Subject: robotic cleaner for private pools

Hello,

We make pumps, filters and fittings for private pools, and our dealers want a robotic pool cleaner to sell beside them. It should drive itself over the floor and walls, scrub them and filter the water as it goes. We plan 20,000 a year, at a factory cost of no more than €220 without the supply box.

It should clean a pool of 15 x 7 m, up to 4 m deep, in two and a half hours, walls included up to the waterline. We want at least 14 m³ of water an hour through the filter, everything above 150 microns kept back, and room for at least 4 litres of dirt. It must cross drain covers that stand 12 mm high.

One person lifts it out, so 11 kg dry is the limit. Our storage shelf takes 470 mm wide, 550 long and 310 high. Owners haul on the handle with up to 170 N forward, and on the cable with up to 100 N. They must be able to empty the dirt without turning the cleaner over, and renew the worn scrubbing surfaces without tools.

It works in chlorinated or salt water and dries in the sun. It needs IP68, and the 5.6 mm child's finger of IEC 61032 must not reach the pump's moving parts.

It runs from our present poolside box: 30 V DC, 150 W. The 21 m floating cable is 6 mm thick, with plus, minus and a data core. It ends in a moulded-on M12 T-coded power plug, 15 mm across its ring, which must stay on.

We have our own toolroom, machining, sheet metal, plastics and assembly shops and a test tank. We buy castings, extrusions, rubber, textiles, motors and electronics from regular suppliers.

Regards,
Purchasing and product planning

**Design reasoning**

**What the pool asks for**

The floor is 105 m². At 4 m depth all round, the walls add 44 × 4 = 176 m². I choose 25.5 rpm on wheels of 210 mm, which gives 0.28 m/s. A brush spanning 275 mm, with a gap of 12 in its middle, then covers 4.4 m² a minute, so one pass over 281 m² takes 64 minutes. The 150 minutes allowed leave room for overlap and turns.

The hardest drive case is out of the water, on a dry step. The weight is 9.5 × 9.81 = 93 N. With a grip of 0.6, the tyres slip at 56 N, which is 5.9 N m over all wheels.

**Brush, filter and pump in 550 mm**

The dirt has to come out from above, so a tub open at the top holds a lift-out canister under a hinged lid. A filter emptied from below would mean turning a wet machine over.

A pump level behind the canister is the simple layout. From the front tyres to the canister's end is 384 mm. The motor adds 86 and its tube 112, which makes 582 mm: too long. I therefore tilt the pump 27° and put its motor under a hump in the tub's floor.

A full-width brush ahead of the wheels, even tucked under the curve of the tyres, would add about 86 mm to 488, again too long. The brush goes between the front wheels. This leaves a strip of about 73 mm unbrushed beside a side wall. Head on, the tyres still stop the brush's axis 244 − 193 = 51 mm from that wall, so in a square corner a narrower strip stays unbrushed. Whether that will do is still to be asked of the buyer. The front tyres reach 3 mm beyond the nose, so they touch a wall first and can climb.

**One motor for each side**

Four wheel motors and a brush motor would put five drive shafts through the sealed wall. The cost aim decides for two gear motors, one a side, each driving two wheels and half the brush. The robot steers by running the sides at different speeds.

Each motor gives 0.9 N m at 200 rpm. A 30-tooth gear turns two 40-tooth gears, and each of these turns a 16-tooth pinion inside a 94-tooth ring in the wheel. The ratio is 40/30 × 94/16 = 7.83. At 85 % efficiency that is 6 N m a side, or 12 N m against the 5.9 needed. A third pinion in the front wheel's ring drives the brush at 150 rpm, with no motor or seal of its own.

With the motor at its 2 A limit and one wheel jammed, the wheel sees about 9.5 N m. With all friction counted, its pinion carries at most 9.5 / (5.875 × 0.85) = 1.9 N m, or 119 N at the teeth. Module 2 and an 8 mm face would give about 30 MPa at the root of a solid pinion. This one is hollow, with only 2.5 mm under most of each tooth, which can double the stress; acetal yields at about 65. The rim must be thickened, or its stress worked out, before release. The teeth are thinned for 0.5 mm of backlash, because sand will get in.

**Bearings that live in water**

Ball bearings would need more seals, and cost more. Each wheel has a hollow acetal stub in a split HDPE bushing, lubricated by the pool. Even with the whole dry weight on one wheel, 93 N over 20 × 38 mm averages 0.12 MPa; the overhang raises that to nearly 1 MPa at the outer edge.

**Moving water and holding dirt**

The flow is large and the pressure small, about 0.02 bar, so an axial propeller suits better than a radial wheel. With a pitch of 45 mm at 2,500 rpm it would move 21.6 m³/h without slip, so it may lose a third and still give 14. The motor's 0.2 N m is 52 W at that speed.

At 14 m³/h the 240 × 22 mm intake draws at 0.74 m/s. Dirt rises through a duct, lifts a rubber flap and stays in a cage with 100 micron polyester mesh moulded into its walls. The flap shuts when the pump stops. The cage holds about 4.8 litres: a mean section of 218 cm² over 222 mm.

**Weight on a wall**

Three foam floats, set high, should leave about 0.7 kg under water, an estimate for the tank to confirm. The jet does the rest. Through 2,150 mm² of open grille, 14 m³/h leaves at 1.8 m/s and pushes with 7 N. On a wall, 6.2 N of that points up and 3.2 N presses the wheels on. That nearly carries the 7 N of weight. At the waterline every 100 cm³ that emerges adds 1 N, so this is where climbing will fail first: 6.2 + 0.6 × 3.2 − 7 leaves 1.1 N, and half the brush alone has more than 110 cm³. More foam would rob the wheels of their hold on the floor, so the jet must push harder, through a narrower outlet and from a steeper propeller. It now takes 7 × 1.8 / 2 = 6 W of the motor's 52; the tank must show how much is enough.

**Dry electrics at 4 m**

All three motors and the board share one glass-filled polypropylene case. Nylon would take up water and change size at the seals. Each shaft passes two standard 8 × 22 × 7 lip seals. The pressure of 0.39 bar pushes the cover onto its O-ring; 19 screws hold it. Without counting its ribs, the 3.5 mm cover sees about 16 MPa across its 104 mm opening. The pump's face slopes, so its holes are drilled after moulding.

At rated load the motors take 24 × (3 + 2 × 1.3) = 134 W of the 150 W. With both gear motors at their current limit it would be 168 W, so the board throttles the pump while the robot turns. Even at rated load, 42 m of 1 mm² core would lose another 18 W at 5 A, which makes 152 W. The board therefore also measures the total current and holds it to 4.8 A, again through the pump. That is 30 × 4.8 = 144 W from the box, of which the cable loses 17 W. With the gear motors at their limit, which takes 96 W, 31 W remain for pump and board.

**Cable and handle**

The 15 mm plug cannot pass the 10 mm bore of the cable's swivel elbow. The elbow is therefore two halves, clipped round the uncut cable. A pull of 100 N acts 52.5 mm from the clamp, and bends the 15 mm stem with 5.3 N m: about 20 MPa in acetal, against some 65 at yield. Two ring teeth in the clamp squeeze the jacket from 6 to 5 mm. The handle has four 4 mm screws, each with 43 N of the 170 if they share it evenly.

**Plastics and moulds**

At 20,000 a year nearly every piece is injection moulded, with walls mostly 2 to 3 mm and draft in the line of draw. Body, chassis and handle are ASA, for the sun. Lid and base are ABS, which is cheaper. But sun fades ABS and makes it brittle, so the lid must become ASA too. Wheels, gears and hinges are acetal. They and the bushings are the same on both sides, which saves moulds. The scraper and the flap are cut from EPDM sheet, since flat shapes need only a die.

**Assembly and service**

The motor block is closed and leak-tested first, then screwed to the base. The chassis goes over it, followed by gears, cable and floats; the body comes down on top. Brush, wheels, lid and canister follow. The owner unbuttons the brush mats in place. A rod through the base frees a wheel.

**Check against the brief**

- Cost: not costed. Two shared drive motors, plain bearings and common parts serve it, but parts, moulds and labour have still to be priced against the €220.
- Cleaning time: to be tested.
- Walls to the waterline: missed by the sum above.
- Flow of 14 m³/h: to be tested.
- 150 microns: missed at the joints. The mesh is 100, but the duct sits on its spigot with 0.3 mm of play, and the lid shuts round the tub with a rib and no gasket, so some water bypasses the filter. Soft seals must close duct, cage mouth, lid, latch opening, hinge notches, tub foot and the tub's gap round the pump outlet, and a flap the lid's four 3 mm air holes; the latch then needs more force. How hard the seals must press, and so that force, has still to be worked out.
- Dirt: met, 4.8 litres against 4.
- Drain covers: to be tested. The lowest hard parts between the wheels, the buttons on the brush rollers, clear 14 mm, but blades and scraper must fold under only 7 N of weight.
- Mass: met, 9.5 kg in the model against 11.
- Size: met, 422 × 488 × about 278 mm with the lid shut, on a shelf of 470 × 550 × 310.
- Handle at 170 N: to be tested in its plastic bosses.
- Cable at 100 N: to be tested. The elbow's stem holds by calculation; its catches and the clamp's grip are unproven.
- Emptying from above, and brush change without tools: met.
- Chlorine, salt and sun: missed at the pump motor's face, which the pool cools through three holes. It is steel and zinc, which corrode in salt water until the O-rings on it leak. The motor must get a sealing flange of 316 stainless. The ABS lid misses on sun. The rest is to be tested. The motor shafts are 316 stainless with a low-temperature surface hardening. Hardened 420 would suit the seals and cost less, but can pit in salt water. The hard layer is thin, so the test must cover its wear under the seals' lips.
- IP68: to be tested.
- Child's finger: met. The slots are 5.1 mm at the outlet and at the inner pump screen, 0.5 less than the finger. Slots of 5.5 in the screen would leave only 0.1 mm, too little for a moulded part; the narrower ones cost some flow.
- Supply: met at steady load, where the board holds the total to 144 W. The current peaks rely on its throttling, which is to be tested.

The model that follows has neither the soft seals, the stronger jet, the pump motor's stainless flange nor the ASA lid yet. All four hold up its release, and so does the pinion's thin rim.

design.py (build123d, millimetres) builds the pieces and their assembly, and ends with product, the parts list, where each made piece names the folder of its shop programs. Its other words: bodies: what moves as one, the first standing still; joins: how the copies of a body hold; joints: a tree, each at 0 in the pose drawn; flexible: thin and springy; stops: copies that meet at the end of a range; couples: gears, screws, belts and cables; rolls: how it runs on the floor; springs: their two ends; cables: drawn only; order: each copy with the way it comes from, and how far; show: about six seconds of the product at work; along: threaded on before the wire is fixed; beside: lies by the product; yearly: how many are made in a year; spec: the ratings, loads, sizes and flows of such a product; turn: leaves its place by turning; drives: what moves each axis. Part 1 of 3:

FILE: design.py
"""X runs along the axles, y to the rear, z up."""

import math
from functools import cache

from build123d import *


WALL = 3
DRAFT, SEAT_DRAFT = 1, 0.7
PLAY = 0.3
SIDES = (-1, 1)

# Axles
AXLE_Y, AXLE_Z, WHEEL_X = 139, 105, 190

# Body. Rows of the flank: y, then the half width at each height
FLANK_Z = (80, 190, 262)
FLANK = [(-260, 163, 161, 159), (-160, 163, 161, 159), (-70, 163, 161, 158), (0, 163, 160, 153), (60, 163, 157, 144), (120, 162, 151, 133), (185, 158, 142, 121)]
# Rows of the nose: x, the y of the nose at each height, the y of the tail
NOSE_Z = (80, 120, 150, 170, 186, 204)
NOSE = [(0, (-245, -243, -241, -235, -224, -203), 208), (70, (-242, -240, -238, -232, -221, -200), 207.5), (120, (-234, -232, -229, -224, -213, -192), 205),
        (150, (-224, -222, -217, -208, -193, -168), 202), (172, (-212, -209, -201, -188, -167, -138), 199)]
# Side view (y, z) of the deck, and of the ledge on which the lid shuts
DECK = [(-270, 182), (-213, 186), (-150, 192), (-97, 200)]
LEDGE = [(-76, 219), (-13, 232), (43, 240), (103, 245), (165, 249), (240, 249)]
SHOULDER_Y, SHOULDER_LEAN = 171, 12
# Raised middle of the deck: half width, y and z at its back and at its front
BONNET = ((121, -143, 208), (107, -215, 186))
# Rows of the rear fenders: y, then x and z of crown and lip
FENDER = [(-22, 148, 150, 162, 110), (10, 148, 184, 164, 139), (45, 140, 212, 166, 165), (92, 128, 228, 167, 196), (135, 118, 231, 167, 213), (172, 112, 224, 167, 215), (220, 108, 208, 166, 202)]
SKIRT_Z = 100
SKIRT = [(-28, SKIRT_Z), (1, 124), (37, 151), (69, 174), (101, 193), (134, 205), (169, 206), (199, 197), (230, 185)]
SCOOP_R, SCOOP_AT = 170, (316, 6, 254)
ARCH_R, GUARD_R, GUARD_IN, GUARD_X, GUARD_TOP = 98, 95, 74, 161.5, 66
REAR_DECK_X, REAR_DECK_Z = 104, 211
# Mouth over the brush (x, z), from its top to its foot
MOUTH = [(0, 150), (95, 149), (124, 141), (137, 120), (142, SKIRT_Z - 2)]
# Hand recess and grip
RECESS_X, RECESS_Y, RECESS_W, RECESS_Z, RECESS_DRAFT = 96, -188, 52, 160, 5
BROW_Y, BROW = -153, [(152, 84, 23), (164, 82.8, 22.3), (176, 81, 21.3), (188, 77.5, 19.5), (197, 70.5, 15.5), (203, 58, 9), (206, 40, 4)]
GRIP_TOP, GRIP_FOOT = 88, 73
# Tub, inside: half width (x, y) at the rim's height, and its floor (y, z)
TUB_Z, TUB_DRAFT, TUB_FRONT_DRAFT, TUB_FOOT = 240, 2, 5.5, 24
TUB_SIDE = [(133.5, -160), (136, -20), (108, 200)]
TUB_FRONT, TUB_REAR, TUB_COVE, TUB_CORNER = -142.5, 178, 22, 9
FLOOR = [(205, 178), (160, 139), (110, 123), (55, 113), (0, 105), (-36, 90), (-54, 55), (-60, 0)]
RIM = [(-170, 214), (-142, 220), (-91, 233), (-20, 244), (58, 253), (130, 257), (200, 257)]
REAR_RIM_Z = 265
GUIDE_X, GUIDE_Y, GUIDE_W, GUIDE_Z = 142, -105, 26, 152
POCKET_X, POCKET_Y, POCKET_Z, CATCH_X, CATCH_Y, CATCH_TOP, CATCH_Z = 37, -152.5, 217, 28, -144.5, 212, 205
# Pump axis: it rises to the rear through this point, where the hump ends and the screen begins
PUMP_AT, PUMP_TILT, HUMP_R, HUMP_FRONT = (0, 110, 132), 27, 40, -46
PUMP = Plane(PUMP_AT, (1, 0, 0), (0, math.cos(math.radians(PUMP_TILT)), math.sin(math.radians(PUMP_TILT))))

# Lid, as shut. Rows: y, half width, height of the edge, height of the crown
LID_WALL, LID_GAP, LID_OPEN, LID_MOST = 2.5, 0.8, 84, 100
LID = [(-217, 103, 178, 190), (-203, 129, 180, 198), (-182, 149, 184, 211), (-155, 159, 191, 226), (-120, 161, 201, 242), (-75, 159.5, 216, 255), (-25, 155.5, 230, 262),
       (30, 150, 239, 267), (85, 142, 244, 270), (140, 132, 247, 271.5), (200, 119, 249, 272)]
RIDGE = [(-180, 26, 200, 214), (-150, 38, 220, 243), (-110, 50, 237, 265), (-60, 60, 248, 274), (0, 66, 254, 277), (65, 68, 258, 278), (130, 68, 261, 278), (200, 66, 261, 278)]
LID_REAR, LID_CORNER, NOTCH_CORNER = 192, 42, 14
NOTCH = ((170, 98, -180), (250, 112, -153))  # between the horns: height, half width, y
RIB_T, RIB_GAP, RIB_END = 1.7, 1.2, 150
BAFFLE_X, BAFFLE_Y, BAFFLE_Z = 103, 182.9, 246  # it swings clear behind the hinge feet
LID_VENTS, LID_VENT_Y, LID_VENT_D = (-12, -4, 4, 12), 181.2, 3  # they let the air out as it sinks
GUSSET_X, HORN_RIB_X = 98, 111
HINGE_X, HINGE_Y, HINGE_Z, ARM_W = 87, 184, 222, 20
ARM_SCREW_Y, ARM_PEG_Y, ARM_PAD_Z, ARM_WALL, HINGE_PIN, HINGE_NOTCH_Z, FOOT_SCREWS = 114, 133, 258, 2.5, 4, 213, (187, 201)  # peg, pin and foot
SHUTTER_Y, SHUTTER_Z, SHUTTER_GAP, NOTCH_GAP = 176.4, (213.8, 259), 0.5, 1.5  # with the lid shut, a plate on each arm closes its notch in the tub
PIN_GRIP = 0.09  # the spring pin bears alike in arm and foot
LATCH_Y, LATCH_Z, LATCH_X, LATCH_TURN, TRUNNION, LATCH_WALL = -126, 238, 27, 8, 4, 2.4
LATCH_SCREW, LATCH_FRONT, LATCH_REST_Z, BARB, BARB_RAKE, HOOK_W = (32, LATCH_Y - 5), -156, 228, 3.2, 32, 6
BUTTON = ((-152, 14, 244.5), (-137, 18, 250))  # y, half width and height at its front and back; all of it lies ahead of the trunnions
TAIL_RISE, TAIL_FRONT, TAIL_LONG, TAIL_STOP = 28, 14, 34, 28
SPRING_AT, SPRING_D, SPRING_WIRE, SPRING_FITTED, SPRING_FREE = 17, 5.5, 0.6, 9, 11.5

# Screws for plastics: diameter, pilot hole, clearance hole, boss
BIG, SMALL = (4, 3.1, 4.4, 8.4), (2.9, 2.3, 3.3, 6.2)

# Gear train: module 2, with backlash for sand
MODULE, BACKLASH, FACE = 2, 0.5, 8
RING_TEETH, PINION_TEETH, TRANSFER_TEETH, MOTOR_TEETH = 94, 16, 40, 30
MOTOR_Z, GEAR_X, PINION_X, HUB_X = 62, 139, 173, 151.5
PINION_SHAFT, SQUARE, SQUARE_DEEP, BUSH_D, BUSH_END, BUSH_KEY = 14, 9, 5, 18.5, 171, 3

# Wheels, about the middle of the tread
RIM_R, RIM_HALF, TYRE_R, TYRE_HALF, CARCASS_R, TYRE_LIP, TREADS = 99.4, 18, 105, 20.8, 102, 92.3, 18
SPOKES, SPOKE_W, SPOKE_FLANK = 3, 44, 30
RIM_KEYS, KEY_W, KEY_FROM, KEY_HIGH = 24, 6, 15, 1.2  # lugs on the rim sit in pockets of the tyre, which can neither slip nor walk off
SPOKE_ANGLES = {"front": 170, "rear": 133}
TREAD_ANGLES = {(-1, "front"): 18, (-1, "rear"): 7, (1, "front"): 13, (1, "rear"): 7}
STUB_D, STUB_END, GROOVE_X, GROOVE_W, GROOVE_D, SLEEVE_D, BOSS_END, TAB_W = 20, 143.5, 146.5, 3.4, 16.4, 26, 186, 8
TAB_ROOT, TAB_ROOT_T, TAB_TIP_T = 172, 2.8, 1.7  # the bushing's tab tapers, so its barb leaves the chassis before its back meets the stub

# Brush
BRUSH_Y, BRUSH_R, BLADES, SKIN_R, ROLLER_R, ROLLER_FLANGE_R = -193, 48.6, 24, 31.6, 29.3, 33.5
ROLLER_IN, ROLLER_OUT, SUPPORT_R, SUPPORT_HALF = 3.5, 137.5, 33, 2.9
SUPPORT_SCREWS = (-183, -203)
SKIN_SEAM, SKIN_BUTTONS, SKIN_BUTTON_D, BLADE_DRAFT = 1.2, range(16, 130, 28), 3.4, 0.3
VENT_R = 21.5  # holes in the roller's end and in its flange let the air out
TYRE_STRETCH, SKIN_STRETCH = 1.2, 1.5

# Chassis and base
SIDE_IN, SIDE_OUT, SIDE_FOOT, CHEEK_FOOT, MOUTH_BACK = 151.5, 155.5, 27, 41, -213
HOOD_Z = 122
HOOD = [(-137.5, 10), (-139, 58), (-150, 83), (-162, 107), (-167, HOOD_Z)]
SIDE_TOP = [(190, 207), (135, 212), (101, 200), (45, 170), (0, 166), (-60, 186), (-160, 186), (-215, 180)]
BASE_Z, BASE_X, BASE_FRONT, BASE_BEND_Y, BASE_BACK, BASE_TOP = 21, 151.1, -134, 124, 190, 198
INTAKE_W, INTAKE_Y, INTAKE_LONG, INTAKE_FLARE, SPIGOT_H = 240, -104, 22, 2.5, 12  # its mouth flares to 245
SCRAPER_Y, SCRAPER_W, SCRAPER_T, SCRAPER_Z, SCRAPER_TABS, SCRAPER_TAB_W = -82, 250, 1.5, 7, range(-100, 101, 50), 16
# Places (x, y, z of the seat) of the screws that come in pairs
NOSE_SCREW, TAIL_SCREW, GRIP_SCREWS = (131, -188, 171), (140, 172, 203), ((18, -225, 149.6), (52, -225, 149.6))
BASE_SCREWS, BASE_BOSS, BASE_GATE = ((141, -116), (141, 111)), 21, (0, 0)
BLOCK_SCREWS = ((82, -47), (82, 60))
PILOT_PLAY, PILOT_H = 0.08, 3  # sockets on the base locate the front legs of motor block and chassis, and so the motor gears between their mates
RELEASE_HOLES, SKID_FORK = ((144, -127), (144, AXLE_Y)), (-181, -169)

# Floats; of the middle one: half width, y from and to, foot, height. They lie high, so that it rights itself, and leave about 0.7 kg under water between the axles
MIDDLE_FLOAT = (86, -158.6, -139.3, 108, 84)
REAR_FLOAT, REAR_FLOAT_Z, REAR_FLOAT_H = [(151.5, 10), (151.5, 178), (100, 178), (110, 135), (122, 100), (130, 10)], 122, 73  # its plan, from which the tub takes its room
MIDDLE_POST, MIDDLE_POST_D, MIDDLE_POST_Z = (60, -149), 11, (66, 130)
FLOAT_POST, FLOAT_POST_D, FLOAT_POST_H, SHELF_HALF = (139, 125), 10, 40, 7

# Motor block
CASE_Z, CASE_X, CASE_HALF, CASE_END, BAY_X, BAY_Y, BAY_Z, PUMP_ROOM = 32.5, 107, 25, 3.5, 52, 121, 63, 33
FLANGE_W, FLANGE_T, CORD, CORD_OUT = 14.5, 3.5, 2.5, 3.2
CASE_SCREWS = [(0, -35), (51, -35), (102, -35), (115.5, -18), (115.5, 18), (102, 35), (68, 41), (62, 76), (62, 114), (22, 131)]
CASE_DOWEL, CASE_DOWEL_D, CASE_DOWEL_SLOT, END_BOSS_H = (76, -35), 4, 5, 9
GEARMOTOR_D, GEARMOTOR_L, GEARBOX_L, GEARMOTOR_PCD, GEARMOTOR_PILOT = 36, 90, 33, 28, 22
SHAFT_D, SHAFT_FIT, SHAFT_FLATS, TIP_SOCKET, TIP_THREAD, HUB_WEB = 8, 0.02, 6.5, 12, 9, 2.5
SEAL_D, SEAL_W = 22, 7  # DIN 3760 A 8 x 22 x 7: two on each shaft, with grease between them
HOUSING_L, HOUSING_RING, EAR_R, EAR_ANGLES, EAR_BOSS_L = 19.5, 40, 29.5, (90, 210, 330), 10
PUMP_D, PUMP_L, PUMP_PCD, PUMP_PILOT, PUMP_FACE = 63, 84, 44, 25, -7
GEARMOTOR_TAPPED, PUMP_TAPPED, TERMINAL_AT = 7, 10, 0.33
PUMP_RINGS, WASH_HOLES, WASH_D = (30, 54), (0, 90, 180), 8
INLET_Y, INLET_Z, INLET_D, INLET_HEX, INLET_NUT, INLET_L, PLUG_L = 97, 49.5, 12, 5, 3, 9, 38  # M12 x 1 power connector, IEC 61076-2-111
SOCKETS = {"supply": (-24, 98), "right": (-18, 43), "left": (18, 43), "pump": (0, 45)}
BOARD_X, BOARD_Y, BOARD_Z, BOARD_T, BOARD_HOLE_IN = (-42, 46), (36, 112), 38.5, 1.6, 4.5

# Pump, measured along its axis
OUTLET_R, WINDOW_END, OUTLET_END, NOSE_R, NOSE_END = 36.5, 54, 105, 13.7, 19
GRILLE_L, GRILLE_CATCH, GRILLE_BARB, GRILLE_LIP, GRILLE_PITCH, GRILLE_BAR = 12, 99, 7, 1.6, 7, 1.9
PROP_R, PROP_PITCH, PROP_SEAT, PROP_AT, PROP_HUB, PROP_END, PROP_BLADES = 32.8, 45, 55, 68, 15, 80, 3
SCREEN_T, SCREEN_SCREW, SLOT_ROWS, SLOT_STEP, SLOT_W, SLOT_L, FLUTES_FROM = 2.2, 16, (14.5, 33.5, 52.5), 12, 5.15, 20, 64

# Cable elbow: the ball's middle, its stem's heading from -x toward the rear, its sleeve's rise
ELBOW_AT, ELBOW_HEADING, ELBOW_RISE = (-70, -179, 178), 20, 50
ELBOW_BALL, ELBOW_D, ELBOW_WALL, ELBOW_KNEE, ELBOW_BEND, ELBOW_MOUTH, STEM_D, CABLE_D = 24, 18, 2.5, 22, 11, 21, 15, 6
ELBOW_CATCH_W, ELBOW_CATCH_Z = 4.5, 3
# Anchor on the chassis, measured along the stem from the ball: its ends, the stem's flange, the teeth that pinch the cable, the screws
ANCHOR_ENDS, ANCHOR_HALF, ANCHOR_DROP, STEM_FLANGE, STEM_FLANGE_D = (30.5, 58), 17, 10.5, (43.7, 46.2), 19
PINCH_AT, PINCH_D, CLAMP_SCREWS, CLAMP_SCREW_Y = (47, 56), 5, (36.9, 52.3), 12.7

# Filter canister as it stands in the tub; rows of the cage: y, half width, foot, top
CAN_WALL, MESH_T, DUCT_TOP, DUCT_DRAFT, COLLAR_L, MOUTH_L, CAGE_BAR = 2.2, 0.5, 219, 0.5, 15, 6, 5
CAGE = ((-78, 120, 83, 239), (140, 114, 195, 233))
HANDLE_X, HANDLE_Z, HANDLE_ARCH, HANDLE_T, TAB_HALF, TAB_Z, CAGE_REST_Y = 40, 264.7, 3.2, 4, 12, (158, 200, 208), 69  # the shut lid lies just over the handle and holds the duct on its spigot
CAGE_HINGE, CAGE_OPEN, CAGE_LUG, CAGE_EAR, CAGE_PIN_L = (-74, 76.5), 100, 3, 6, 10
TONGUE_W, TONGUE_L, TONGUE_LIFT, CAGE_BARB_Y, CAGE_BARB_W, CAGE_BARB = 30, 36, 9, -58, 14, 2.3  # a finger lifts the tongue off the barb with about 9 N, and the cage swings open
PORT_X, PORT_Z, FLAP_T, FLAP_PEGS, FLAP_PEG_Z, FLAP_PEG = 100, (170, 202), 1.5, (-80, 0, 80), 212, 4
CANISTER_AT = (285, 412)

# Worked out from the sizes above
PINION_REACH = MODULE * (RING_TEETH - PINION_TEETH) / 2
MOTOR_REACH = MODULE * (TRANSFER_TEETH + MOTOR_TEETH) / 2
BRUSH_Z = AXLE_Z - math.sqrt(PINION_REACH**2 - (BRUSH_Y + AXLE_Y) ** 2)
MOTOR_TO_AXLE = math.hypot(AXLE_Y, AXLE_Z - MOTOR_Z)
TRANSFER_ANGLE = math.atan2(AXLE_Z - MOTOR_Z, AXLE_Y) - math.acos((MOTOR_REACH**2 + MOTOR_TO_AXLE**2 - PINION_REACH**2) / (2 * MOTOR_REACH * MOTOR_TO_AXLE))
TRANSFER_Y, TRANSFER_Z = MOTOR_REACH * math.cos(TRANSFER_ANGLE), MOTOR_Z + MOTOR_REACH * math.sin(TRANSFER_ANGLE)
PINION_PLACES = ((-TRANSFER_Y, TRANSFER_Z), (TRANSFER_Y, TRANSFER_Z), (BRUSH_Y, BRUSH_Z))
BASE_FLOOR = BASE_Z + WALL
DUCT_FOOT, DUCT_W, DUCT_LONG = BASE_FLOOR, INTAKE_W + 2 * (CAN_WALL + PLAY), INTAKE_LONG + 2 * (CAN_WALL + PLAY)
HOUSING_X, GEAR_SEAT = CASE_X + CASE_END, GEAR_X + FACE - HUB_WEB
ANCHOR = Plane(ELBOW_AT).rotated((0, 0, 180 - ELBOW_HEADING))
ELBOW = Plane(ANCHOR.location * Rot(ELBOW_RISE, 0, 0) * Rot(0, 180, 0))
TAIL = Plane((0, LATCH_Y, LATCH_Z), (1, 0, 0), (0, -math.sin(math.radians(TAIL_RISE)), math.cos(math.radians(TAIL_RISE))))
LATCH_SEAT = LATCH_Z - (TRUNNION + PLAY) / 2
UP, DOWN = (0, 0, 1), (0, 0, -1)


def tan(degrees):
    return math.tan(math.radians(degrees))


def polar(r, degrees):
    return r * math.cos(math.radians(degrees)), r * math.sin(math.radians(degrees))


def inset(rows, wall):
    """Rows (station, points) of a skin, moved by wall square to it, toward the left of the way the points run."""
    out = []
    for k, (station, points) in enumerate(rows):
        (s0, before), (s1, after) = rows[max(k - 1, 0)], rows[min(k + 1, len(rows) - 1)]
        moved = []
        for i, point in enumerate(points):
            way = (Vector(points[min(i + 1, len(points) - 1)]) - Vector(points[max(i - 1, 0)])).normalized()
            left = Vector(-way.Y, way.X)
            slope = (Vector(after[i]) - Vector(before[i])).dot(left) / (s1 - s0)
            moved.append(tuple(Vector(point) + left * wall * math.hypot(1, slope))[:2])
        out.append((station, moved))
    return out


def shifted(points, wall):
    return inset([(0, points), (1, points)], wall)[0][1]


def smooth(points):
    """A spline with the same parameters in every row of a loft."""
    return Edge.make_spline([Vector(p) for p in points], parameters=list(range(len(points))))


def closed(*runs):
    """A wire of the given edges and corner points, joined by straight lines."""
    ends = [(r @ 0, r @ 1) if isinstance(r, Edge) else (Vector(r), Vector(r)) for r in runs]
    edges = []
    for run, (_, end), (start, _) in zip(runs, ends, ends[1:] + ends[:1]):
        edges += [run] if isinstance(run, Edge) else []
        edges += [Edge.make_line(end, start)] if (end - start).length > 1e-6 else []
    return Wire(edges)


def across(*runs, x0=-200, x1=200):
    """A side view (y, z) drawn out along x. A list is a curve, a pair a corner."""
    wire = closed(*[Edge.make_spline([Vector(x0, *p) for p in r]) if isinstance(r, list) else (x0, *r) for r in runs])
    return Solid.extrude(Face(wire), (x1 - x0, 0, 0))


def block(x0, x1, y0, y1, z0, z1):
    return Solid.make_box(abs(x1 - x0), abs(y1 - y0), abs(z1 - z0), Plane((min(x0, x1), min(y0, y1), min(z0, z1))))


def peg(d, start, way, length, draft=0):
    """A round boss, pin or hole that narrows by its draft from start."""
    plane = Plane(start, z_dir=way)
    return Solid.make_cone(d / 2, d / 2 - length * tan(draft), length, plane) if draft else Solid.make_cylinder(d / 2, length, plane)


def pad(x0, x1, y0, y1, z0, z1, draft=DRAFT, r=0, at=Plane.XY):
    """A rectangle with corners r at z0, which narrows by its draft toward z1."""
    with BuildPart() as part:
        for z, less in ((z0, 0), (z1, abs(z1 - z0) * tan(draft))):
            with BuildSketch(at.offset(z)), Locations(((x0 + x1) / 2, (y0 + y1) / 2)):
                size = abs(x1 - x0) - 2 * less, abs(y1 - y0) - 2 * less
                RectangleRounded(*size, r - less) if r else Rectangle(*size)
        loft(ruled=True)
    return part.part.solid()


def turned(*points, at=Plane.XY):
    """A section (r, z) turned about the plane's axis."""
    return at * Solid.revolve(Face(closed(*[Edge.make_spline([Vector(r, 0, z) for r, z in p]) if isinstance(p, list) else (p[0], 0, p[1]) for p in points])), 360, Axis.Z)


def both(shape):
    return [shape, shape.mirror(Plane.YZ)]


def common(first, *others):
    for other in others:
        first = Compound(first.intersect(other).solids())
    return first


# The body's skin. Each solid takes a depth: 0 gives the outside, WALL the room behind it.
def flank(depth):
    rows = inset([(y, list(zip(xs, FLANK_Z))) for y, *xs in FLANK], depth)
    return Solid.make_loft([closed(Edge.make_three_point_arc(*[(x, y, z) for x, z in side]), Edge.make_three_point_arc(*[(-x, y, z) for x, z in side[::-1]])) for y, side in rows])


@cache
def prow(depth):
    """What lies between nose and tail."""
    rows = [(-x, ys, tail) for x, ys, tail in NOSE[:0:-1]] + NOSE
    noses = inset([(x, list(zip(ys, NOSE_Z))) for x, ys, _ in rows], -depth)
    return Solid.make_loft([closed(smooth([(x, *p) for p in nose]), (x, -60, 290), (x, tail - depth - 4, 290), (x, tail - depth + 7, nose[0][1])) for (x, nose), (_, _, tail) in zip(noses, rows)])


@cache
def under_deck(depth):
    """What lies under the deck, its raised middle and the ledge."""
    line = shifted(DECK + LEDGE, -depth)
    (x1, y1, z1), (x0, y0, z0) = BONNET
    rows = []
    for t in (-0.15, 1.1):
        x, y, z = x0 + t * (x1 - x0) - depth / 2, y0 + t * (y1 - y0), z0 + t * (z1 - z0) - depth * 1.05
        rows.append(closed((x, y, z), (-x, y, z), (-x - 24, y, z - 30), (x + 24, y, z - 30)))
    return across(line[:len(DECK)], line[len(DECK):], (line[-1][0], 0), (line[0][0], 0)).fuse(Solid.make_loft(rows, ruled=True))


def fender(depth):
    rows = []
    for y, x0, z0, x1, z1 in FENDER:
        bulge = Vector(z0 - z1, x1 - x0) * 0.09
        rows.append((y, [(x1, z1), ((x0 + x1) / 2 + bulge.X, (z0 + z1) / 2 + bulge.Y), (x0, z0)]))
    wires = []
    for (y, (lip, middle, crown)), (_, _, _, x1, _) in zip(inset(rows, depth), FENDER):
        lip = Edge.make_three_point_arc(lip, middle, crown) @ 0 if not depth else Vector(lip)
        side = [(x1 - depth, lip.Y + (lip.X - x1 + depth) * (middle[1] - lip.Y) / (lip.X - middle[0])), middle, crown]
        foot = side[0][0] + (side[0][1] - 70) * tan(1.5)
        wires.append(closed((foot, y, 70), Edge.make_three_point_arc(*[(x, y, z) for x, z in side]), Edge.make_three_point_arc(*[(-x, y, z) for x, z in side[::-1]]), (-foot, y, 70)))
    return Solid.make_loft(wires) - pad(-REAR_DECK_X - depth / 2, REAR_DECK_X + depth / 2, 150, 260, REAR_DECK_Z - depth, 240, -25)


def recess_wall(depth, z0, z1):
    grown = depth + (z0 - RECESS_Z) * tan(RECESS_DRAFT)
    return pad(-RECESS_X - grown, RECESS_X + grown, RECESS_Y - RECESS_W / 2 - grown, RECESS_Y + RECESS_W / 2 + grown, z0, z1, -RECESS_DRAFT, RECESS_W / 2 - 2 + grown)


def recess(depth):
    """The hand recess, with the brow that swells from its back."""
    brow = Solid.make_loft([Wire.make_ellipse(a - depth, b - depth * 0.9, Plane((0, BROW_Y, z - depth * (z > 195) * 0.7))) for z, a, b in BROW])
    return recess_wall(depth, RECESS_Z - 6, 225) - brow


def wheel_arches():
    return both(peg(2 * ARCH_R, (150, -AXLE_Y, AXLE_Z), (1, 0, 0), 30))


@cache
def hull(depth):
    sides = flank(depth) - [Solid.make_sphere(SCOOP_R + depth).moved(Pos(s * SCOOP_AT[0], *SCOOP_AT[1:])) for s in SIDES]
    sides = sides.fuse(*wheel_arches()) if depth else sides
    shoulder = across((-300, 0), (SHOULDER_Y - depth + 250 * tan(SHOULDER_LEAN), 0), (SHOULDER_Y - depth - 50 * tan(SHOULDER_LEAN), 300), (-300, 300))
    return common(common(sides, under_deck(depth), shoulder).fuse(fender(depth)), prow(depth)) - recess(depth)


def pump_arch(r, s0, s1):
    """Round above the pump's axis and open below it."""
    section = closed(Edge.make_three_point_arc(polar(r, -2), (0, -r), polar(r, 182)), (-r - 4, 90), (r + 4, 90))
    return Solid.extrude(PUMP.offset(s0) * Face(section), PUMP.z_dir * (s1 - s0))


def tub_sides(depth):
    wires = []
    for z in (-10, 290):
        side = [(x + depth + (z - TUB_Z) * tan(TUB_DRAFT), y, z) for x, y in TUB_SIDE]
        wires.append(closed(Edge.make_three_point_arc(*side), Edge.make_three_point_arc(*[(-x, y, z) for x, y, z in side[::-1]])))
    return Solid.make_loft(wires, ruled=True)


def tub_ends(depth):
    return across(*[(y + way * (depth + (z - TUB_Z) * tan(draft)), z) for y, way, draft, zs in ((TUB_FRONT, -1, TUB_FRONT_DRAFT, (280, 10)), (TUB_REAR, 1, TUB_DRAFT, (10, 280))) for z in zs])


def over_floor(depth):
    floor = shifted(FLOOR, depth)
    return across(floor, (-220, floor[-1][1]), (-220, 300), (floor[0][0], 300))


def guide(depth):
    """A channel in the tub's wall, in which the canister slides."""
    less = (TUB_Z - GUIDE_Z) * tan(DRAFT)
    return pad(110, GUIDE_X + depth - less, GUIDE_Y - GUIDE_W / 2 - depth + less, GUIDE_Y + GUIDE_W / 2 + depth - less, GUIDE_Z - depth, 270, -DRAFT, 2 + depth)


@cache
def basin(depth):
    trough = common(tub_sides(depth), over_floor(depth)).solid()
    trough = trough.fillet(TUB_COVE + depth, [e for e in trough.edges() if e.length > 250 and abs(e.center().X) > 100 and 50 < e.center().Z < 200 and e.geom_type != GeomType.LINE])
    tub = common(trough, tub_ends(depth)).solid()
    ends = [f for f in tub.faces().filter_by(GeomType.PLANE) if abs(f.normal_at().Y) > 0.9]
    return tub.fillet(TUB_CORNER + depth, [e for f in ends for e in f.edges() if 12 < e.center().Z < 275])


@cache
def tub(depth):
    front = across((HUMP_FRONT + depth - 9, 0), (HUMP_FRONT + depth + 9, 200), (200, 200), (200, 0))
    return basin(depth).fuse(*both(guide(depth))) - common(pump_arch(HUMP_R - depth, -220, 0 if depth < WALL else -1), front)


def rim_foot():
    """Thickens the rim downward, so that its outside has draft."""
    wires = []
    for z in (185, 265):
        side = [(x + WALL + 0.2 + (top - TUB_Z) * tan(TUB_DRAFT) + (top - z) * tan(SEAT_DRAFT), y, z) for (x, y), top in zip(TUB_SIDE, (218, 246, 260))]
        wires.append(closed(Edge.make_three_point_arc(*side), Edge.make_three_point_arc(*[(-x, y, z) for x, y, z in side[::-1]])))
    front = TUB_FRONT - WALL - 0.2 + (TUB_Z - RIM[1][1]) * tan(TUB_FRONT_DRAFT)
    foot = common(Solid.make_loft(wires, ruled=True), across((front - 0.5, 180), (front + 0.6, 270), (SHOULDER_Y - 4, 270), (SHOULDER_Y - 4, 180))).solid()
    foot = foot.fillet(TUB_CORNER + WALL, [e for e in foot.edges() if e.center().Y < -140 and abs(e.center().X) > 100])
    return foot.fuse(*both(pad(120, GUIDE_X + WALL + 0.7, GUIDE_Y - GUIDE_W / 2 - WALL - 0.7, GUIDE_Y + GUIDE_W / 2 + WALL + 0.7, 186, 264, SEAT_DRAFT, 2.7 + WALL))) - hull(WALL / 2)


def latch_pocket(depth, z0):
    return pad(-POCKET_X - depth, POCKET_X + depth, POCKET_Y - depth, TUB_FRONT + (3 if depth else -1.4), POCKET_Z + (0 if depth else 9), z0, -DRAFT if depth else 0, 1 + depth / 2)


def mouth(less=0, y1=-195):
    side = shifted(MOUTH, -less)
    curve = Edge.make_spline([Vector(-x, -270, z) for x, z in side[:0:-1]] + [Vector(0, -270, side[0][1])] + [Vector(x, -270, z) for x, z in side[1:]])
    return Solid.extrude(Face(closed(curve, (side[-1][0] + 9, -270, 10), (-side[-1][0] - 9, -270, 10))), (0, y1 + 270, 0))


def below_skirt(rise=0):
    line = [(y, z + rise) for y, z in SKIRT]
    return across((-270, line[0][1]), line, (line[-1][0], -20), (-270, -20))


def grip_zone(gap):
    """The part of the nose that the grip takes."""
    return Solid.make_loft([closed((x - gap - 0.8, y, 140), (-x + gap + 0.8, y, 140), (-x + gap - 0.8, y, 230), (x - gap + 0.8, y, 230)) for x, y in ((GRIP_FOOT - 6, -247), (GRIP_TOP - 3, -230), (GRIP_TOP, -218), (GRIP_TOP, -200))], ruled=True)


def guard_bore(more=0):
    return peg(2 * (GUARD_IN + more), (150, -AXLE_Y, AXLE_Z), (1, 0, 0), 100)


def guard(z0, z1, lean=1):
    """The fin that covers the gap to a front wheel. It thins from z0 to z1; behind the nose its inside leans the other way."""
    less, y = abs(z1 - z0) * tan(SEAT_DRAFT), -AXLE_Y - polar(GUARD_R, GUARD_TOP)[0]
    section = closed((GUARD_X - 0.8, y - less, z0), (GUARD_X + 2.5, y - less, z0), (GUARD_X + 2.5 - less, y, z1), (GUARD_X - 0.8 + lean * less, y, z1))
    return common(Solid.extrude(Face(section), (0, -80, 0)), guard_bore(GUARD_R - GUARD_IN)) - guard_bore()


@cache
def body_shell():
    """The skin, before the grip is cut from it."""
    with BuildPart() as shell:
        add(hull(0))
        add(hull(WALL), mode=Mode.SUBTRACT)
        add([below_skirt(), mouth(), block(-104, 104, -219.5, -150, 140, RECESS_Z)], mode=Mode.SUBTRACT)
    return shell.part


def screw_boss(x, y, z0, z1, size=BIG):
    """A boss from its seat at z0 to its root at z1, and its pilot hole."""
    way = UP if z1 > z0 else DOWN
    return peg(size[3], (x, y, z0), way, abs(z1 - z0), -0.5), peg(size[1], (x, y, z0), way, abs(z1 - z0) - 0.6)


def under_catch(y):
    return CATCH_Z + (CATCH_Y - y) * tan(BARB_RAKE)


def stem_notch():
    """In the recess's wall, open below, so that the body comes down over the cable's elbow."""
    r = STEM_D / 2 + 0.5
    section = closed(Edge.make_three_point_arc((12, *polar(r, 2)), (12, 0, r), (12, *polar(r, 178))), (12, -r - 1, -28), (12, r + 1, -28))
    return ANCHOR * Solid.extrude(Face(section), (20, 0, 0))


def make_body():
    pocket_foot, notch = sum(MIDDLE_FLOAT[3:]) + PLAY, ARM_W / 2 + NOTCH_GAP  # the middle float closes the latch's pocket from below
    above_rim = across(RIM, (RIM[-1][0], 300), (RIM[0][0], 300))
    crest = Solid.extrude(Face(closed(Edge.make_three_point_arc((-HINGE_X, 170, REAR_RIM_Z - 3), (0, 170, REAR_RIM_Z), (HINGE_X, 170, REAR_RIM_Z - 3)), (HINGE_X, 170, 240), (-HINGE_X, 170, 240))), (0, 20, 0))
    bosses = [screw_boss(s * x, y, z, top) for s in SIDES for (x, y, z), top in ((NOSE_SCREW, 186.5), (TAIL_SCREW, 220.5))]
    catch = across((POCKET_Y - 1, CATCH_TOP), (CATCH_Y - 1, CATCH_TOP), (CATCH_Y, CATCH_TOP - 1), (CATCH_Y, CATCH_Z), (CATCH_Y - 2.4, under_catch(CATCH_Y - 2.4)), (CATCH_Y - 2.5, CATCH_TOP - WALL), (POCKET_Y - 1, CATCH_TOP - WALL), x0=-CATCH_X, x1=CATCH_X)
    with BuildPart() as body:
        add(body_shell())
        add([tub(WALL) - (above_rim - crest) - block(-200, 200, -200, 200, 0, TUB_FOOT), rim_foot() - above_rim, latch_pocket(WALL, pocket_foot), *both(guard(SKIRT_Z, 200).fuse(common(guard(SKIRT_Z, 200, -1), prow(WALL / 2))))])
        add(tub(0), mode=Mode.SUBTRACT)
        add([pump_arch(HUMP_R - WALL, -10, 150), grip_zone(0), latch_pocket(0, pocket_foot - 1), stem_notch()], mode=Mode.SUBTRACT)
        add([pad(-CATCH_X - 3, CATCH_X + 3, -150, -130, CATCH_Z - 10, 230, -3), block(-CATCH_X + 1, CATCH_X - 1, POCKET_Y - 5, -149, CATCH_TOP, 230), *both(pad(HINGE_X - notch, HINGE_X + notch, 170, 186, HINGE_NOTCH_Z, 280, -0.5))], mode=Mode.SUBTRACT)
        add(both(pad(HINGE_X, HINGE_X + notch + 4, 172, 186, BAFFLE_Z + 4, 280, -0.5)), mode=Mode.SUBTRACT)
        add([catch, *[boss for boss, _ in bosses], common(Compound(both(peg(BIG[3] + 0.3, (*TAIL_SCREW[:2], 220), UP, 9, -DRAFT))), hull(WALL / 2))])
        add([boss for y in FOOT_SCREWS for boss in both(peg(BIG[3], (HINGE_X, y, REAR_DECK_Z - 1), DOWN, 10, 0.5))] + both(pad(HINGE_X - 1, HINGE_X + 1, TUB_REAR, FOOT_SCREWS[1], REAR_DECK_Z - 1, REAR_DECK_Z - 10, 0.5)))
        add([hole for _, hole in bosses] + [hole for y in FOOT_SCREWS for hole in both(peg(BIG[1], (HINGE_X, y, REAR_DECK_Z + 1), DOWN, 13))], mode=Mode.SUBTRACT)
    return body.part


def grip_rib(x, z0, z1, more=0):
    return pad(x - 0.95 - more, x + 0.95 + more, -237.5 - more, -217.2 + more, z0, z1, -0.5)


def make_grip():
    with BuildPart() as grip:
        add(common(body_shell(), grip_zone(PLAY)))
        posts = [post for x, y, z in GRIP_SCREWS for post in both(peg(BIG[3] - 1, (x, y, z), UP, 45, -0.5).fuse(grip_rib(x, z, z + 45)))]
        add(common(Compound(posts), hull(WALL / 2)))
        add(common(Compound([hole for at in GRIP_SCREWS for hole in both(peg(BIG[1] + 0.1, at, UP, 45, 0.5))]), hull(WALL)), mode=Mode.SUBTRACT)
    return grip.part


def elbow(depth):
    """Stem, ball, bend and sleeve. The stem runs along -x, the sleeve along y; the bore lets the cable bend at three diameters."""
    r, start, past = ELBOW_D / 2 - depth, ELBOW_KNEE - ELBOW_BEND, bool(depth)
    ball, stem, (inner, outer) = ELBOW_BALL / 2 - depth, STEM_D / 2 - depth, STEM_FLANGE
    back, front = -math.sqrt(ball**2 - stem**2), math.sqrt(ball**2 - r**2)
    flange = [(stem, -outer - 1)] if depth else [(STEM_FLANGE_D / 2, -outer), (STEM_FLANGE_D / 2, -inner), (stem, -inner)]
    section = closed((-outer - past, 0), *[(x, y) for y, x in flange], Edge.make_three_point_arc((back, stem), (0, ball), (front, r)), (start, r), (start, 0))
    bend = Solid.revolve(Face(Wire.make_circle(r, Plane((start, 0, 0), (0, 1, 0), (1, 0, 0)))), 90, Axis((start, ELBOW_BEND, 0), UP))
    lip = [(r, ELBOW_MOUTH - 1), (r + 0.7, ELBOW_MOUTH + 0.1), (0, ELBOW_MOUTH + 0.1)] if depth else [(r, ELBOW_MOUTH - 0.7), (r - 0.7, ELBOW_MOUTH), (0, ELBOW_MOUTH)]
    sleeve = turned((0, ELBOW_BEND), (r, ELBOW_BEND), *lip, at=Plane((ELBOW_KNEE, 0, 0), (-1, 0, 0), (0, 1, 0)))
    return Solid.revolve(Face(section), 360, Axis.X).fuse(bend, sleeve)


def elbow_catches():
    """The places of the four catches, on the bore's wall with y outward."""
    ball, sleeve = ELBOW_BALL / 2 - ELBOW_WALL, ELBOW_D / 2 - ELBOW_WALL
    return [(Rot(0, 0, a) * Pos(0, ball), ball) for a in (0, 180)] + [(Pos(ELBOW_KNEE, ELBOW_MOUTH - 5.5) * Rot(0, 0, a) * Pos(0, sleeve), sleeve) for a in (90, 270)]


def elbow_windows():
    half = ELBOW_CATCH_W / 2 + PLAY
    return [place * pad(-half, half, -3.1, 0.1, ELBOW_CATCH_Z - 0.1, 15, -DRAFT) for place, _ in elbow_catches()]


def under_barbs():
    half = ELBOW_CATCH_W / 2
    return [place * pad(-half, half, -1.1, 0.2, ELBOW_CATCH_Z, -15, -SEAT_DRAFT) for place, _ in elbow_catches()]


def make_elbow_front():
    """Clips to the other half, round the uncut cable."""
    half = ELBOW_CATCH_W / 2 + PLAY
    with BuildPart() as shell:
        add(elbow(0) - elbow(ELBOW_WALL))
        split(bisect_by=Plane.XY)
        add([place * block(-half, half, -1, 0.5, 0, ELBOW_CATCH_Z - 0.1) for place, _ in elbow_catches()])
        add(elbow_windows(), mode=Mode.SUBTRACT)
    return shell.part


def make_elbow_back():
    half, z = ELBOW_CATCH_W / 2, ELBOW_CATCH_Z
    with BuildPart() as shell:
        add(elbow(0) - elbow(ELBOW_WALL))
        split(bisect_by=Plane.XY, keep=Keep.BOTTOM)
        for place, bore in elbow_catches():
            root = -0.6 * (bore + ELBOW_WALL)
            add(place * across((-2.4, root), (-1.1, root), (-1.1, z), (-0.3, z), (-0.3, z + 0.5), (-1.5, z + 2.6), (-2.2, z + 2.6), x0=-half, x1=half))
        add(under_barbs(), mode=Mode.SUBTRACT)
    return shell.part


def anchor_bore():
    """The stem turns in it, held by its flange; behind that, two ring teeth pinch the cable's jacket by a sixth."""
    (start, end), (inner, outer), stem, room, cable = ANCHOR_ENDS, STEM_FLANGE, (STEM_D + PLAY) / 2, STEM_FLANGE_D / 2 + PLAY, CABLE_D / 2 + 0.1
    teeth = [p for at in PINCH_AT for p in ((cable, at), (PINCH_D / 2, at + 0.4), (PINCH_D / 2, at + 1.1), (cable, at + 1.5))]
    return turned((0, start - 1), (stem, start - 1), (stem, inner - PLAY), (room, inner - PLAY), (room, outer + PLAY), (cable, outer + PLAY), *teeth, (cable, end + 1), (0, end + 1), at=Plane.YZ)


def clamp_screws():
    return [(x, s * CLAMP_SCREW_Y) for x in CLAMP_SCREWS for s in SIDES]


def make_cable_clamp():
    """Screwed down on the chassis's anchor, over the elbow's stem and the cable"""
    (start, end), (inner, outer) = ANCHOR_ENDS, STEM_FLANGE
    stem, flange, cable = STEM_D / 2 + 2.3, STEM_FLANGE_D / 2 + 2.4, CABLE_D / 2 + 2.6
    with BuildPart() as clamp:
        add(turned((0, start), (stem, start), (stem, inner - 2.6), (flange, inner - 2.5), (flange, outer + 2.1), (cable, outer + 2.5), (cable, end), (0, end), at=Plane.YZ))
        split(bisect_by=Plane.XY)
        add(pad(start, end, -ANCHOR_HALF, ANCHOR_HALF, 0, WALL, 0, 3))
        add([anchor_bore()] + [peg(BIG[2], (*at, 0), UP, WALL) for at in clamp_screws()] + [peg(7.9, (*at, WALL), UP, 12, -DRAFT) for at in clamp_screws()], mode=Mode.SUBTRACT)
    return clamp.part


def crown(rows, depth, power):
    """A vault through rows (y, half width, edge, crown), which runs on below its edge."""
    arcs = []
    for y, half, edge, top in rows:
        side = [(half * math.cos(t) ** (2 / power), edge + (top - edge) * math.sin(t) ** (2 / power)) for t in map(math.radians, (8, 25, 45, 62, 76, 85))]
        side = [(half + 1.5, edge - 14), (half + 0.7, edge), *side]
        arcs.append((y, side + [(0, top)] + [(-x, z) for x, z in side[::-1]]))
    arcs = inset(arcs, depth)
    steps = [0]
    for a, b in zip(arcs[len(arcs) // 2][1], arcs[len(arcs) // 2][1][1:]):
        steps.append(steps[-1] + math.dist(a, b))
    return Solid.make_loft([closed(Edge.make_spline([Vector(x, y, z) for x, z in arc], parameters=steps)) for y, arc in arcs])


@cache
def canopy(depth):
    plan = pad(-138 + depth, 138 - depth, 60, LID_REAR - depth + 1, 220, 290, 2, LID_CORNER - depth)
    with BuildPart() as notch:
        for z, x, y in NOTCH:
            with BuildSketch(Plane.XY.offset(z)), Locations((0, y + depth - 75)):
                RectangleRounded(2 * (x + depth), 150, NOTCH_CORNER + depth)
        loft(ruled=True)
    return crown(LID, depth, 3.5).fuse(crown(RIDGE, depth, 5)) - [notch.part, block(-200, 200, RIB_END, 260, 222, 288) - plan]


def lid_rib():
    """The rib that shuts round the tub's rim."""
    def outline(out, lean):
        wires = []
        for z, more in ((185, -lean), (285, lean)):
            d, (x0, y0), (x1, y1), (x2, y2) = WALL + out + more, *TUB_SIDE
            bay, back, front = GUIDE_X + d, GUIDE_Y + GUIDE_W / 2 + d, TUB_FRONT - d + 1
            side = Edge.make_three_point_arc((x1 + d + 0.8, back, z), (x1 + d - 2.8, 40, z), (x2 + d + 0.3, y2, z))
            corners = [(bay - 12, front), (bay - 3, front + 3), (bay, front + 12), (bay, back - 2)]
            wires.append(closed(*[(x, y, z) for x, y in corners], side, side.mirror(Plane.YZ).reversed(), *[(-x, y, z) for x, y in corners[::-1]]))
        return Solid.make_loft(wires, ruled=True)

    ends = [block(-200, 200, RIB_END, 260, 100, 300), block(-POCKET_X - 6, POCKET_X + 6, -200, -100, 100, 300)]
    return common(outline(RIB_GAP + RIB_T, 0.45) - outline(RIB_GAP, -0.45) - ends, canopy(LID_WALL / 2))


def button(gap, z0, z1):
    (y0, w0, _), (y1, w1, top) = BUTTON
    with BuildPart() as shield:
        for z in (z0, z1):
            out = gap + (top - z) * tan(DRAFT)
            with BuildSketch(Plane.XY.offset(z)) as outline:
                Polygon((-w0 - out, y0 - out), (w0 + out, y0 - out), (w1 + out, y1 + out), (-w1 - out, y1 + out), align=None)
                fillet(outline.vertices(), 4 + out)
        loft(ruled=True)
    return shield.part


def on_tail(along, above):
    """A point of the latch's tail, in the side view."""
    return tuple(TAIL.from_local_coords((0, along, above)))[1:]


def spring_pilot(z, way):
    return TAIL * peg(SPRING_D - 2 * SPRING_WIRE - PLAY, (0, SPRING_AT, z), way, 1.8, TAIL_RISE + 2)


def make_lid():
    (x, y), spring, halt = LATCH_SCREW, on_tail(SPRING_AT, SPRING_FITTED)[0], LATCH_Y + polar(TAIL_STOP, TAIL_RISE + LATCH_TURN)[0]
    seat = common(pad(-3.2, 3.2, spring - 0.8, spring + 0.8, 240, 270, -0.5).fuse(pad(-0.8, 0.8, spring - 3.2, spring + 3.2, 240, 270, -0.5)), TAIL * block(-9, 9, 0, 40, SPRING_FITTED, 30))
    stop = common(pad(-4, 4, halt - 1, halt + 1, 245, 275, -1), TAIL * (Rot(LATCH_TURN, 0, 0) * block(-9, 9, 0, 50, 0, 30)))
    bearing = peg(SMALL[3], (x, y, LATCH_SEAT), UP, 26, -0.5).fuse(pad(x - 1.3, x + 1.3, y, LATCH_Y + 4.5, LATCH_SEAT, 262, -0.5))
    arm_seat = pad(HINGE_X - 0.9, HINGE_X + 0.9, ARM_SCREW_Y, ARM_PEG_Y + 8, ARM_PAD_Z, ARM_PAD_Z + 14, -0.5).fuse(*[peg(SMALL[3], (HINGE_X, at, ARM_PAD_Z), UP, 14, -1) for at in (ARM_SCREW_Y, ARM_PEG_Y)])
    pairs = [arm_seat, bearing, pad(LATCH_X - 4, LATCH_X - 2, LATCH_FRONT + 2, LATCH_FRONT + 6, LATCH_REST_Z, 250, -1)]
    pairs += [across((-146, 222), (-120, 234), (-119, 250), (-146, 250), x0=GUSSET_X - 0.8, x1=GUSSET_X + 0.8), pad(HORN_RIB_X - 0.6, HORN_RIB_X + 0.6, -212, -202, 186, 200, -0.5)]
    with BuildPart() as lid:
        add(canopy(0))
        add(canopy(LID_WALL), mode=Mode.SUBTRACT)
        add([lid_rib(), common(Compound([seat, stop, *[post for pair in pairs for post in both(pair)]]), canopy(LID_WALL / 2)), spring_pilot(SPRING_FITTED, DOWN)])
        add([under_deck(-LID_GAP), button(1, 225, 262), *[peg(LID_VENT_D, (at, LID_VENT_Y, 270), UP, 12) for at in LID_VENTS]], mode=Mode.SUBTRACT)
        add(common(pad(-BAFFLE_X, BAFFLE_X, BAFFLE_Y, BAFFLE_Y + RIB_T, BAFFLE_Z, 285, -0.5), canopy(LID_WALL / 2)))  # shuts behind the rim
        add(both(peg(SMALL[1], (HINGE_X, ARM_SCREW_Y, ARM_PAD_Z), UP, 8.5)) + both(peg(3.1, (HINGE_X, ARM_PEG_Y, ARM_PAD_Z), UP, 8.5)) + both(peg(SMALL[1] + 0.1, (x, y, LATCH_SEAT), UP, 12, 0.5)), mode=Mode.SUBTRACT)
        add(both(peg(TRUNNION + PLAY, (x - 4, LATCH_Y, LATCH_Z), (1, 0, 0), 8).fuse(block(x - 4, x + 4, LATCH_Y - (TRUNNION + PLAY) / 2, LATCH_Y + (TRUNNION + PLAY) / 2, 215, LATCH_Z))), mode=Mode.SUBTRACT)
    return lid.part


def under_button(depth):
    (y0, _, z0), (y1, _, z1) = BUTTON
    rise = (z1 - z0) / (y1 - y0)
    return across((y0 - 5, z0 - 5 * rise - depth), (y1 + 5, z1 + 5 * rise - depth), (y1 + 5, 190), (y0 - 5, 190))


def button_hollow():
    return common(button(-LATCH_WALL, 190, 262), under_button(LATCH_WALL + 0.3))

def make_latch():
    leg, tip, x0 = CATCH_Y + 0.4, CATCH_Y - BARB, LATCH_X - HOOK_W
    barb_z, tip_z = under_catch(leg) - 0.4, under_catch(tip) - 0.4
    apron = [(LATCH_FRONT, 222), (leg, CATCH_TOP + 2), (leg + 1.5, CATCH_TOP + 4), (LATCH_FRONT, 225)]
    hook = [*apron[:2], (leg, barb_z), (tip, tip_z), (tip, tip_z - 1), (leg + 0.5, barb_z - 6), (leg + 3.4, barb_z - 6), (leg + 3.6, CATCH_TOP + 3), (LATCH_FRONT, 225.5)]
    root_y, root_z = on_tail(-TAIL_FRONT, 0)
    cheek = [(LATCH_FRONT, 224), (leg + 3.6, CATCH_TOP + 2), on_tail(-TAIL_FRONT, 0), on_tail(2 - TAIL_FRONT, -1.2), on_tail(3.5, -1.2), on_tail(3.5, 1.5), on_tail(0, 3.5), on_tail(-TAIL_FRONT, 4.5), (LATCH_FRONT + 8, LATCH_REST_Z), (LATCH_FRONT, LATCH_REST_Z)]
    above_apron = across((LATCH_FRONT, 223), (leg, CATCH_TOP + 3), apron[2], (root_y - 3.4, root_z - 2), (root_y + 12, root_z - 2), (root_y + 12, 270), (LATCH_FRONT, 270))
    hooks = across(*hook, x0=-LATCH_X, x1=LATCH_X) - pad(-x0 + 0.1, x0 - 0.1, -170, -130, 228, 195, -SEAT_DRAFT)
    cheeks = across(*cheek, x0=-LATCH_X, x1=LATCH_X) - pad(WALL - LATCH_X, LATCH_X - WALL, -170, -110, CATCH_TOP, 250, -0.5)
    with BuildPart() as latch:
        add(across(*apron, x0=-x0 - 1, x1=x0 + 1))
        with BuildSketch(Plane.XY.offset(200)), Locations((0, leg + 1)):
            Ellipse(x0 - 1, leg + 1 - BUTTON[0][0] - LATCH_WALL)
        extrude(amount=40, mode=Mode.SUBTRACT)
        with BuildSketch(TAIL):
            Polygon(*[(s * x, y) for s in SIDES for x, y in ((LATCH_X - 1, -TAIL_FRONT), (LATCH_X - 1, 3.5), (18, 7), (15, 20), (7, TAIL_LONG))[::-s]], align=None)
        extrude(amount=-LATCH_WALL)
        add(both(pad(8, 10.4, on_tail(8, 0)[0], on_tail(15, 0)[0], 235, 250, -DRAFT)), mode=Mode.SUBTRACT)
        add([common(button(0, 205, 262), under_button(0), above_apron), *hooks.solids(), *cheeks.solids()])
        add(button_hollow(), mode=Mode.SUBTRACT)
        add([common(Compound(both(pad(3.8, 6, BUTTON[0][0] + 0.5, BUTTON[1][0] - 0.5, 250, 215, 0.5))), under_button(1), above_apron.moved(Pos(0, 0, 3))), spring_pilot(0, UP)])
        add(both(peg(TRUNNION, (LATCH_X - 1, LATCH_Y, LATCH_Z), (1, 0, 0), 9)) + both(peg(5.6, (LATCH_X - 1, LATCH_Y, LATCH_Z), (1, 0, 0), 2.6)))
    return latch.part


def make_latch_spring():
    with BuildPart() as spring:
        with BuildSketch():
            Circle(SPRING_D / 2)
            Circle(SPRING_D / 2 - SPRING_WIRE, mode=Mode.SUBTRACT)
        extrude(amount=SPRING_FITTED)
    return spring.part


ARM_WEB = [(103, ARM_PAD_Z), (141, ARM_PAD_Z), (156, HINGE_Z + 5.5), (SHUTTER_Y + 1, HINGE_Z + 5.5)]


def arm_channel():
    """The hollow under the arm's web, between its cheeks."""
    under, half = shifted(ARM_WEB, -WALL), ARM_W / 2 - ARM_WALL
    return common(pad(-half - 0.5, half + 0.5, 90, 210, 210, 267, 0.5), across((100, ARM_PAD_Z - WALL), (141, ARM_PAD_Z - WALL), (154, under[-1][1]), under[-1], (under[-1][0], 245), (200, 245), (200, 200), (100, 200)))


def make_hinge_arm():
    """Built as it lies with the lid shut, about x = 0."""
    heel = [polar(math.hypot(u, v), math.degrees(math.atan2(v, u)) + LID_MOST) for u, v in ((16, REAR_DECK_Z + WALL - HINGE_Z + 3), (16, REAR_DECK_Z + WALL - HINGE_Z), (3, REAR_DECK_Z + WALL - HINGE_Z))]
    heel = [(HINGE_Y + u, HINGE_Z + v) for u, v in heel]
    side = [(104, 264.5), (141, 264.5), (156, HINGE_Z + 5.5), (HINGE_Y - 8, HINGE_Z + 5.5), *heel, (HINGE_Y + 4, HINGE_Z - 4), (HINGE_Y, HINGE_Z - 5.5), (150, HINGE_Z - 5.5), [(145, HINGE_Z - 1), (139, 236), (127, 247), (104, 251)]]
    half, wide = ARM_W / 2 - ARM_WALL, ARM_W / 2 + NOTCH_GAP - SHUTTER_GAP
    with BuildPart() as arm:
        add(across(*side, x0=-ARM_W / 2, x1=ARM_W / 2))
        add([arm_channel(), pad(-half, half, 106.5, 148, ARM_PAD_Z, 270, -DRAFT)], mode=Mode.SUBTRACT)
        add([pad(-wide, wide, SHUTTER_Y, SHUTTER_Y + ARM_WALL, HINGE_Z, z, 0.5) for z in SHUTTER_Z] + [pad(-half - 1, half + 1, 150, 150 + ARM_WALL, 236, HINGE_Z - 5, 0.5) & across(*ARM_WEB, (ARM_WEB[-1][0], 200), (100, 200))])
        add([*both(peg(7, (half + 1, 150, HINGE_Z), (1, 0, 0), ARM_WALL - 0.4)), peg(3, (0, ARM_PEG_Y, ARM_PAD_Z), UP, 4)])
        add([peg(SMALL[2], (0, ARM_SCREW_Y, 250), UP, 10), peg(HINGE_PIN - PIN_GRIP, (-ARM_W, HINGE_Y, HINGE_Z), (1, 0, 0), 2 * ARM_W)], mode=Mode.SUBTRACT)  # the spring pin rubs in it, so the lid stays where it is put
    return arm.part


def lug_gap():
    half = ARM_W / 2 - ARM_WALL - WALL
    return pad(-half, half, HINGE_Y - 30, HINGE_Y + 30, REAR_DECK_Z + 1, HINGE_Z + 30, -DRAFT)


def make_hinge_foot():
    z0, z1, half = REAR_DECK_Z, REAR_DECK_Z + WALL, ARM_W / 2 - ARM_WALL - 0.1
    with BuildPart() as foot:
        add(pad(-ARM_W / 2, ARM_W / 2, HINGE_Y - 2, FOOT_SCREWS[1] + 4.5, z0, z1, 0, 2))
        lugs = across((HINGE_Y - 2, z1 - 1), (HINGE_Y - 4.5, HINGE_Z - 1), (HINGE_Y - 3.2, HINGE_Z + 3.2), (HINGE_Y, HINGE_Z + 4.5), (HINGE_Y + 3.5, HINGE_Z + 3), (HINGE_Y + 12, z1 - 1), x0=-half, x1=half)
        add(lugs - lug_gap())
        add([*[peg(BIG[2], (0, y, z0), UP, WALL) for y in FOOT_SCREWS], peg(HINGE_PIN - PIN_GRIP, (-ARM_W, HINGE_Y, HINGE_Z), (1, 0, 0), 2 * ARM_W)], mode=Mode.SUBTRACT)
    return foot.part


# Running gear. Each round piece is built about z, which points out of the robot's side.
def tooth_outline(teeth, z, root, tip, thicker):
    """Involute teeth of 20 degrees between two radii, thicker than nominal by so much on the pitch circle."""
    pitch = MODULE * teeth / 2
    base = pitch * math.cos(math.radians(20))

    def half(r):
        angle = math.acos(min(base / r, 1))
        return math.degrees((math.pi * MODULE / 2 + thicker) / (2 * pitch) + tan(20) - math.radians(20) - math.tan(angle) + angle)

    radii = (max(root, base), (max(root, base) + tip) / 2, tip)
    runs = []
    for k in range(teeth):
        middle = 360 * k / teeth
        rising, falling = ([(*polar(r, middle + way * half(r)), z) for r in radii[::-way]] for way in (-1, 1))
        foot = [[(*polar(root, middle + way * half(base)), z)] * (root < base) for way in (-1, 1)]
        runs += [*foot[0], Edge.make_three_point_arc(*rising), Edge.make_three_point_arc(*falling), *foot[1]]
    return closed(*runs)


def spur(teeth):
    pitch = MODULE * teeth / 2
    return Solid.extrude(Face(tooth_outline(teeth, 0, pitch - 1.25 * MODULE, pitch + MODULE, -BACKLASH / 2)), (0, 0, FACE))


def wheel_face(depth):
    """What lies under the wheel's dished face, with its three spokes."""
    d = depth
    dish = turned((0, -3 - d), (87.5 + d, -3 - d), [(87.5 + d, 4.7 - d), (50, 8 - d), (20, 9 - d)], (0, 9 - d))
    dome = turned((0, 1.5 - d), (88 + d, 1.5 - d), [(88 + d, 8.3 - d * 1.2), (55, 15 - d), (22 + d / 3, 17 - d)], [(20.5 + d / 3, 16.6 - d), (17, 14.2 - d), (14 - d / 3, 14.8 - d), (8, 17.6 - d), (0, 18.4 - d)])
    with BuildPart() as star:
        for z in (2 - d, 20):
            with BuildSketch(Plane.XY.offset(z)) as outline:
                with PolarLocations(50, SPOKES):
                    Rectangle(100, SPOKE_W + 2 * (16 - z) * tan(SPOKE_FLANK) - 2.3 * d)
                fillet([v for v in outline.vertices() if math.hypot(v.X, v.Y) < 60], 12 + z * tan(SPOKE_FLANK) + d)
        loft(ruled=True)
    return dish.fuse(common(star.part, dome))


def rim_keys(r, play=0):
    """They stand at the rim's outer edge, with a ramp toward it."""
    half, low = KEY_W / 2 + play, KEY_FROM - play
    key = Solid.extrude(Face(closed(*[(r + out, -half, z) for out, z in ((-1, low), (KEY_HIGH, low), (KEY_HIGH, RIM_HALF - 1), (0, RIM_HALF), (-1, RIM_HALF))])), (0, 2 * half, 0))
    return [Rot(0, 0, 360 * k / RIM_KEYS) * key for k in range(RIM_KEYS)]


def make_wheel():
    end, groove, boss = STUB_END - WHEEL_X, GROOVE_X - WHEEL_X, BOSS_END + 2 + PLAY - WHEEL_X
    stub = lambda z: STUB_D / 2 + (z - boss) * tan(0.5)
    pitch = MODULE * RING_TEETH / 2
    gaps = Solid.make_loft([tooth_outline(RING_TEETH, z, pitch - 0.8 * MODULE + less, pitch + 1.25 * MODULE + less, BACKLASH / 2 + 2 * less) for z, less in ((-RIM_HALF, 0.1), (8.4, -0.15))], ruled=True)
    flute = Solid.make_loft([Wire.make_circle(6, Plane.YZ.shift_origin((0, 0, z + 6)).offset(r)) for r, z in ((26, 17.2), (40, 15.1), (55, 13.3), (70, 11.1), (84, 9.6))])
    with BuildPart() as wheel:
        add(wheel_face(0))
        with PolarLocations(0, SPOKES):
            add(flute, mode=Mode.SUBTRACT)
        add(turned((RIM_R - 0.4, -RIM_HALF), (RIM_R, KEY_FROM), (RIM_R - 0.1, RIM_HALF - 0.5), (RIM_R - 0.7, RIM_HALF), (RIM_R - 2.4, RIM_HALF), (RIM_R - 2.7, 10.9), (90.3, 10.8), (84.5, 4.4), (86.8, 2.4), (89.9, 6), (pitch - 3, 8.4), (pitch + 4, 8.4), (pitch + 4, -RIM_HALF)))
        add(wheel_face(WALL), mode=Mode.SUBTRACT)
        add(turned((6.4, 16.8), (6.9, groove + GROOVE_W + 3), (6.9, end), (stub(end) - 0.8, end), (stub(end), end + 0.8), (stub(groove), groove), (GROOVE_D / 2, groove), (GROOVE_D / 2, groove + GROOVE_W), (stub(groove + GROOVE_W), groove + GROOVE_W), (stub(15.8), 15.8)))
        add(turned((13.6, boss), (15.8, boss), (16, 12.5), (13.4, 12.5)))  # thrust ring
        add(peg(2 * pitch + 8, (0, 0, -RIM_HALF), UP, RIM_HALF + 8.4) - gaps)  # ring gear
        add(rim_keys(RIM_R))
    return wheel.part
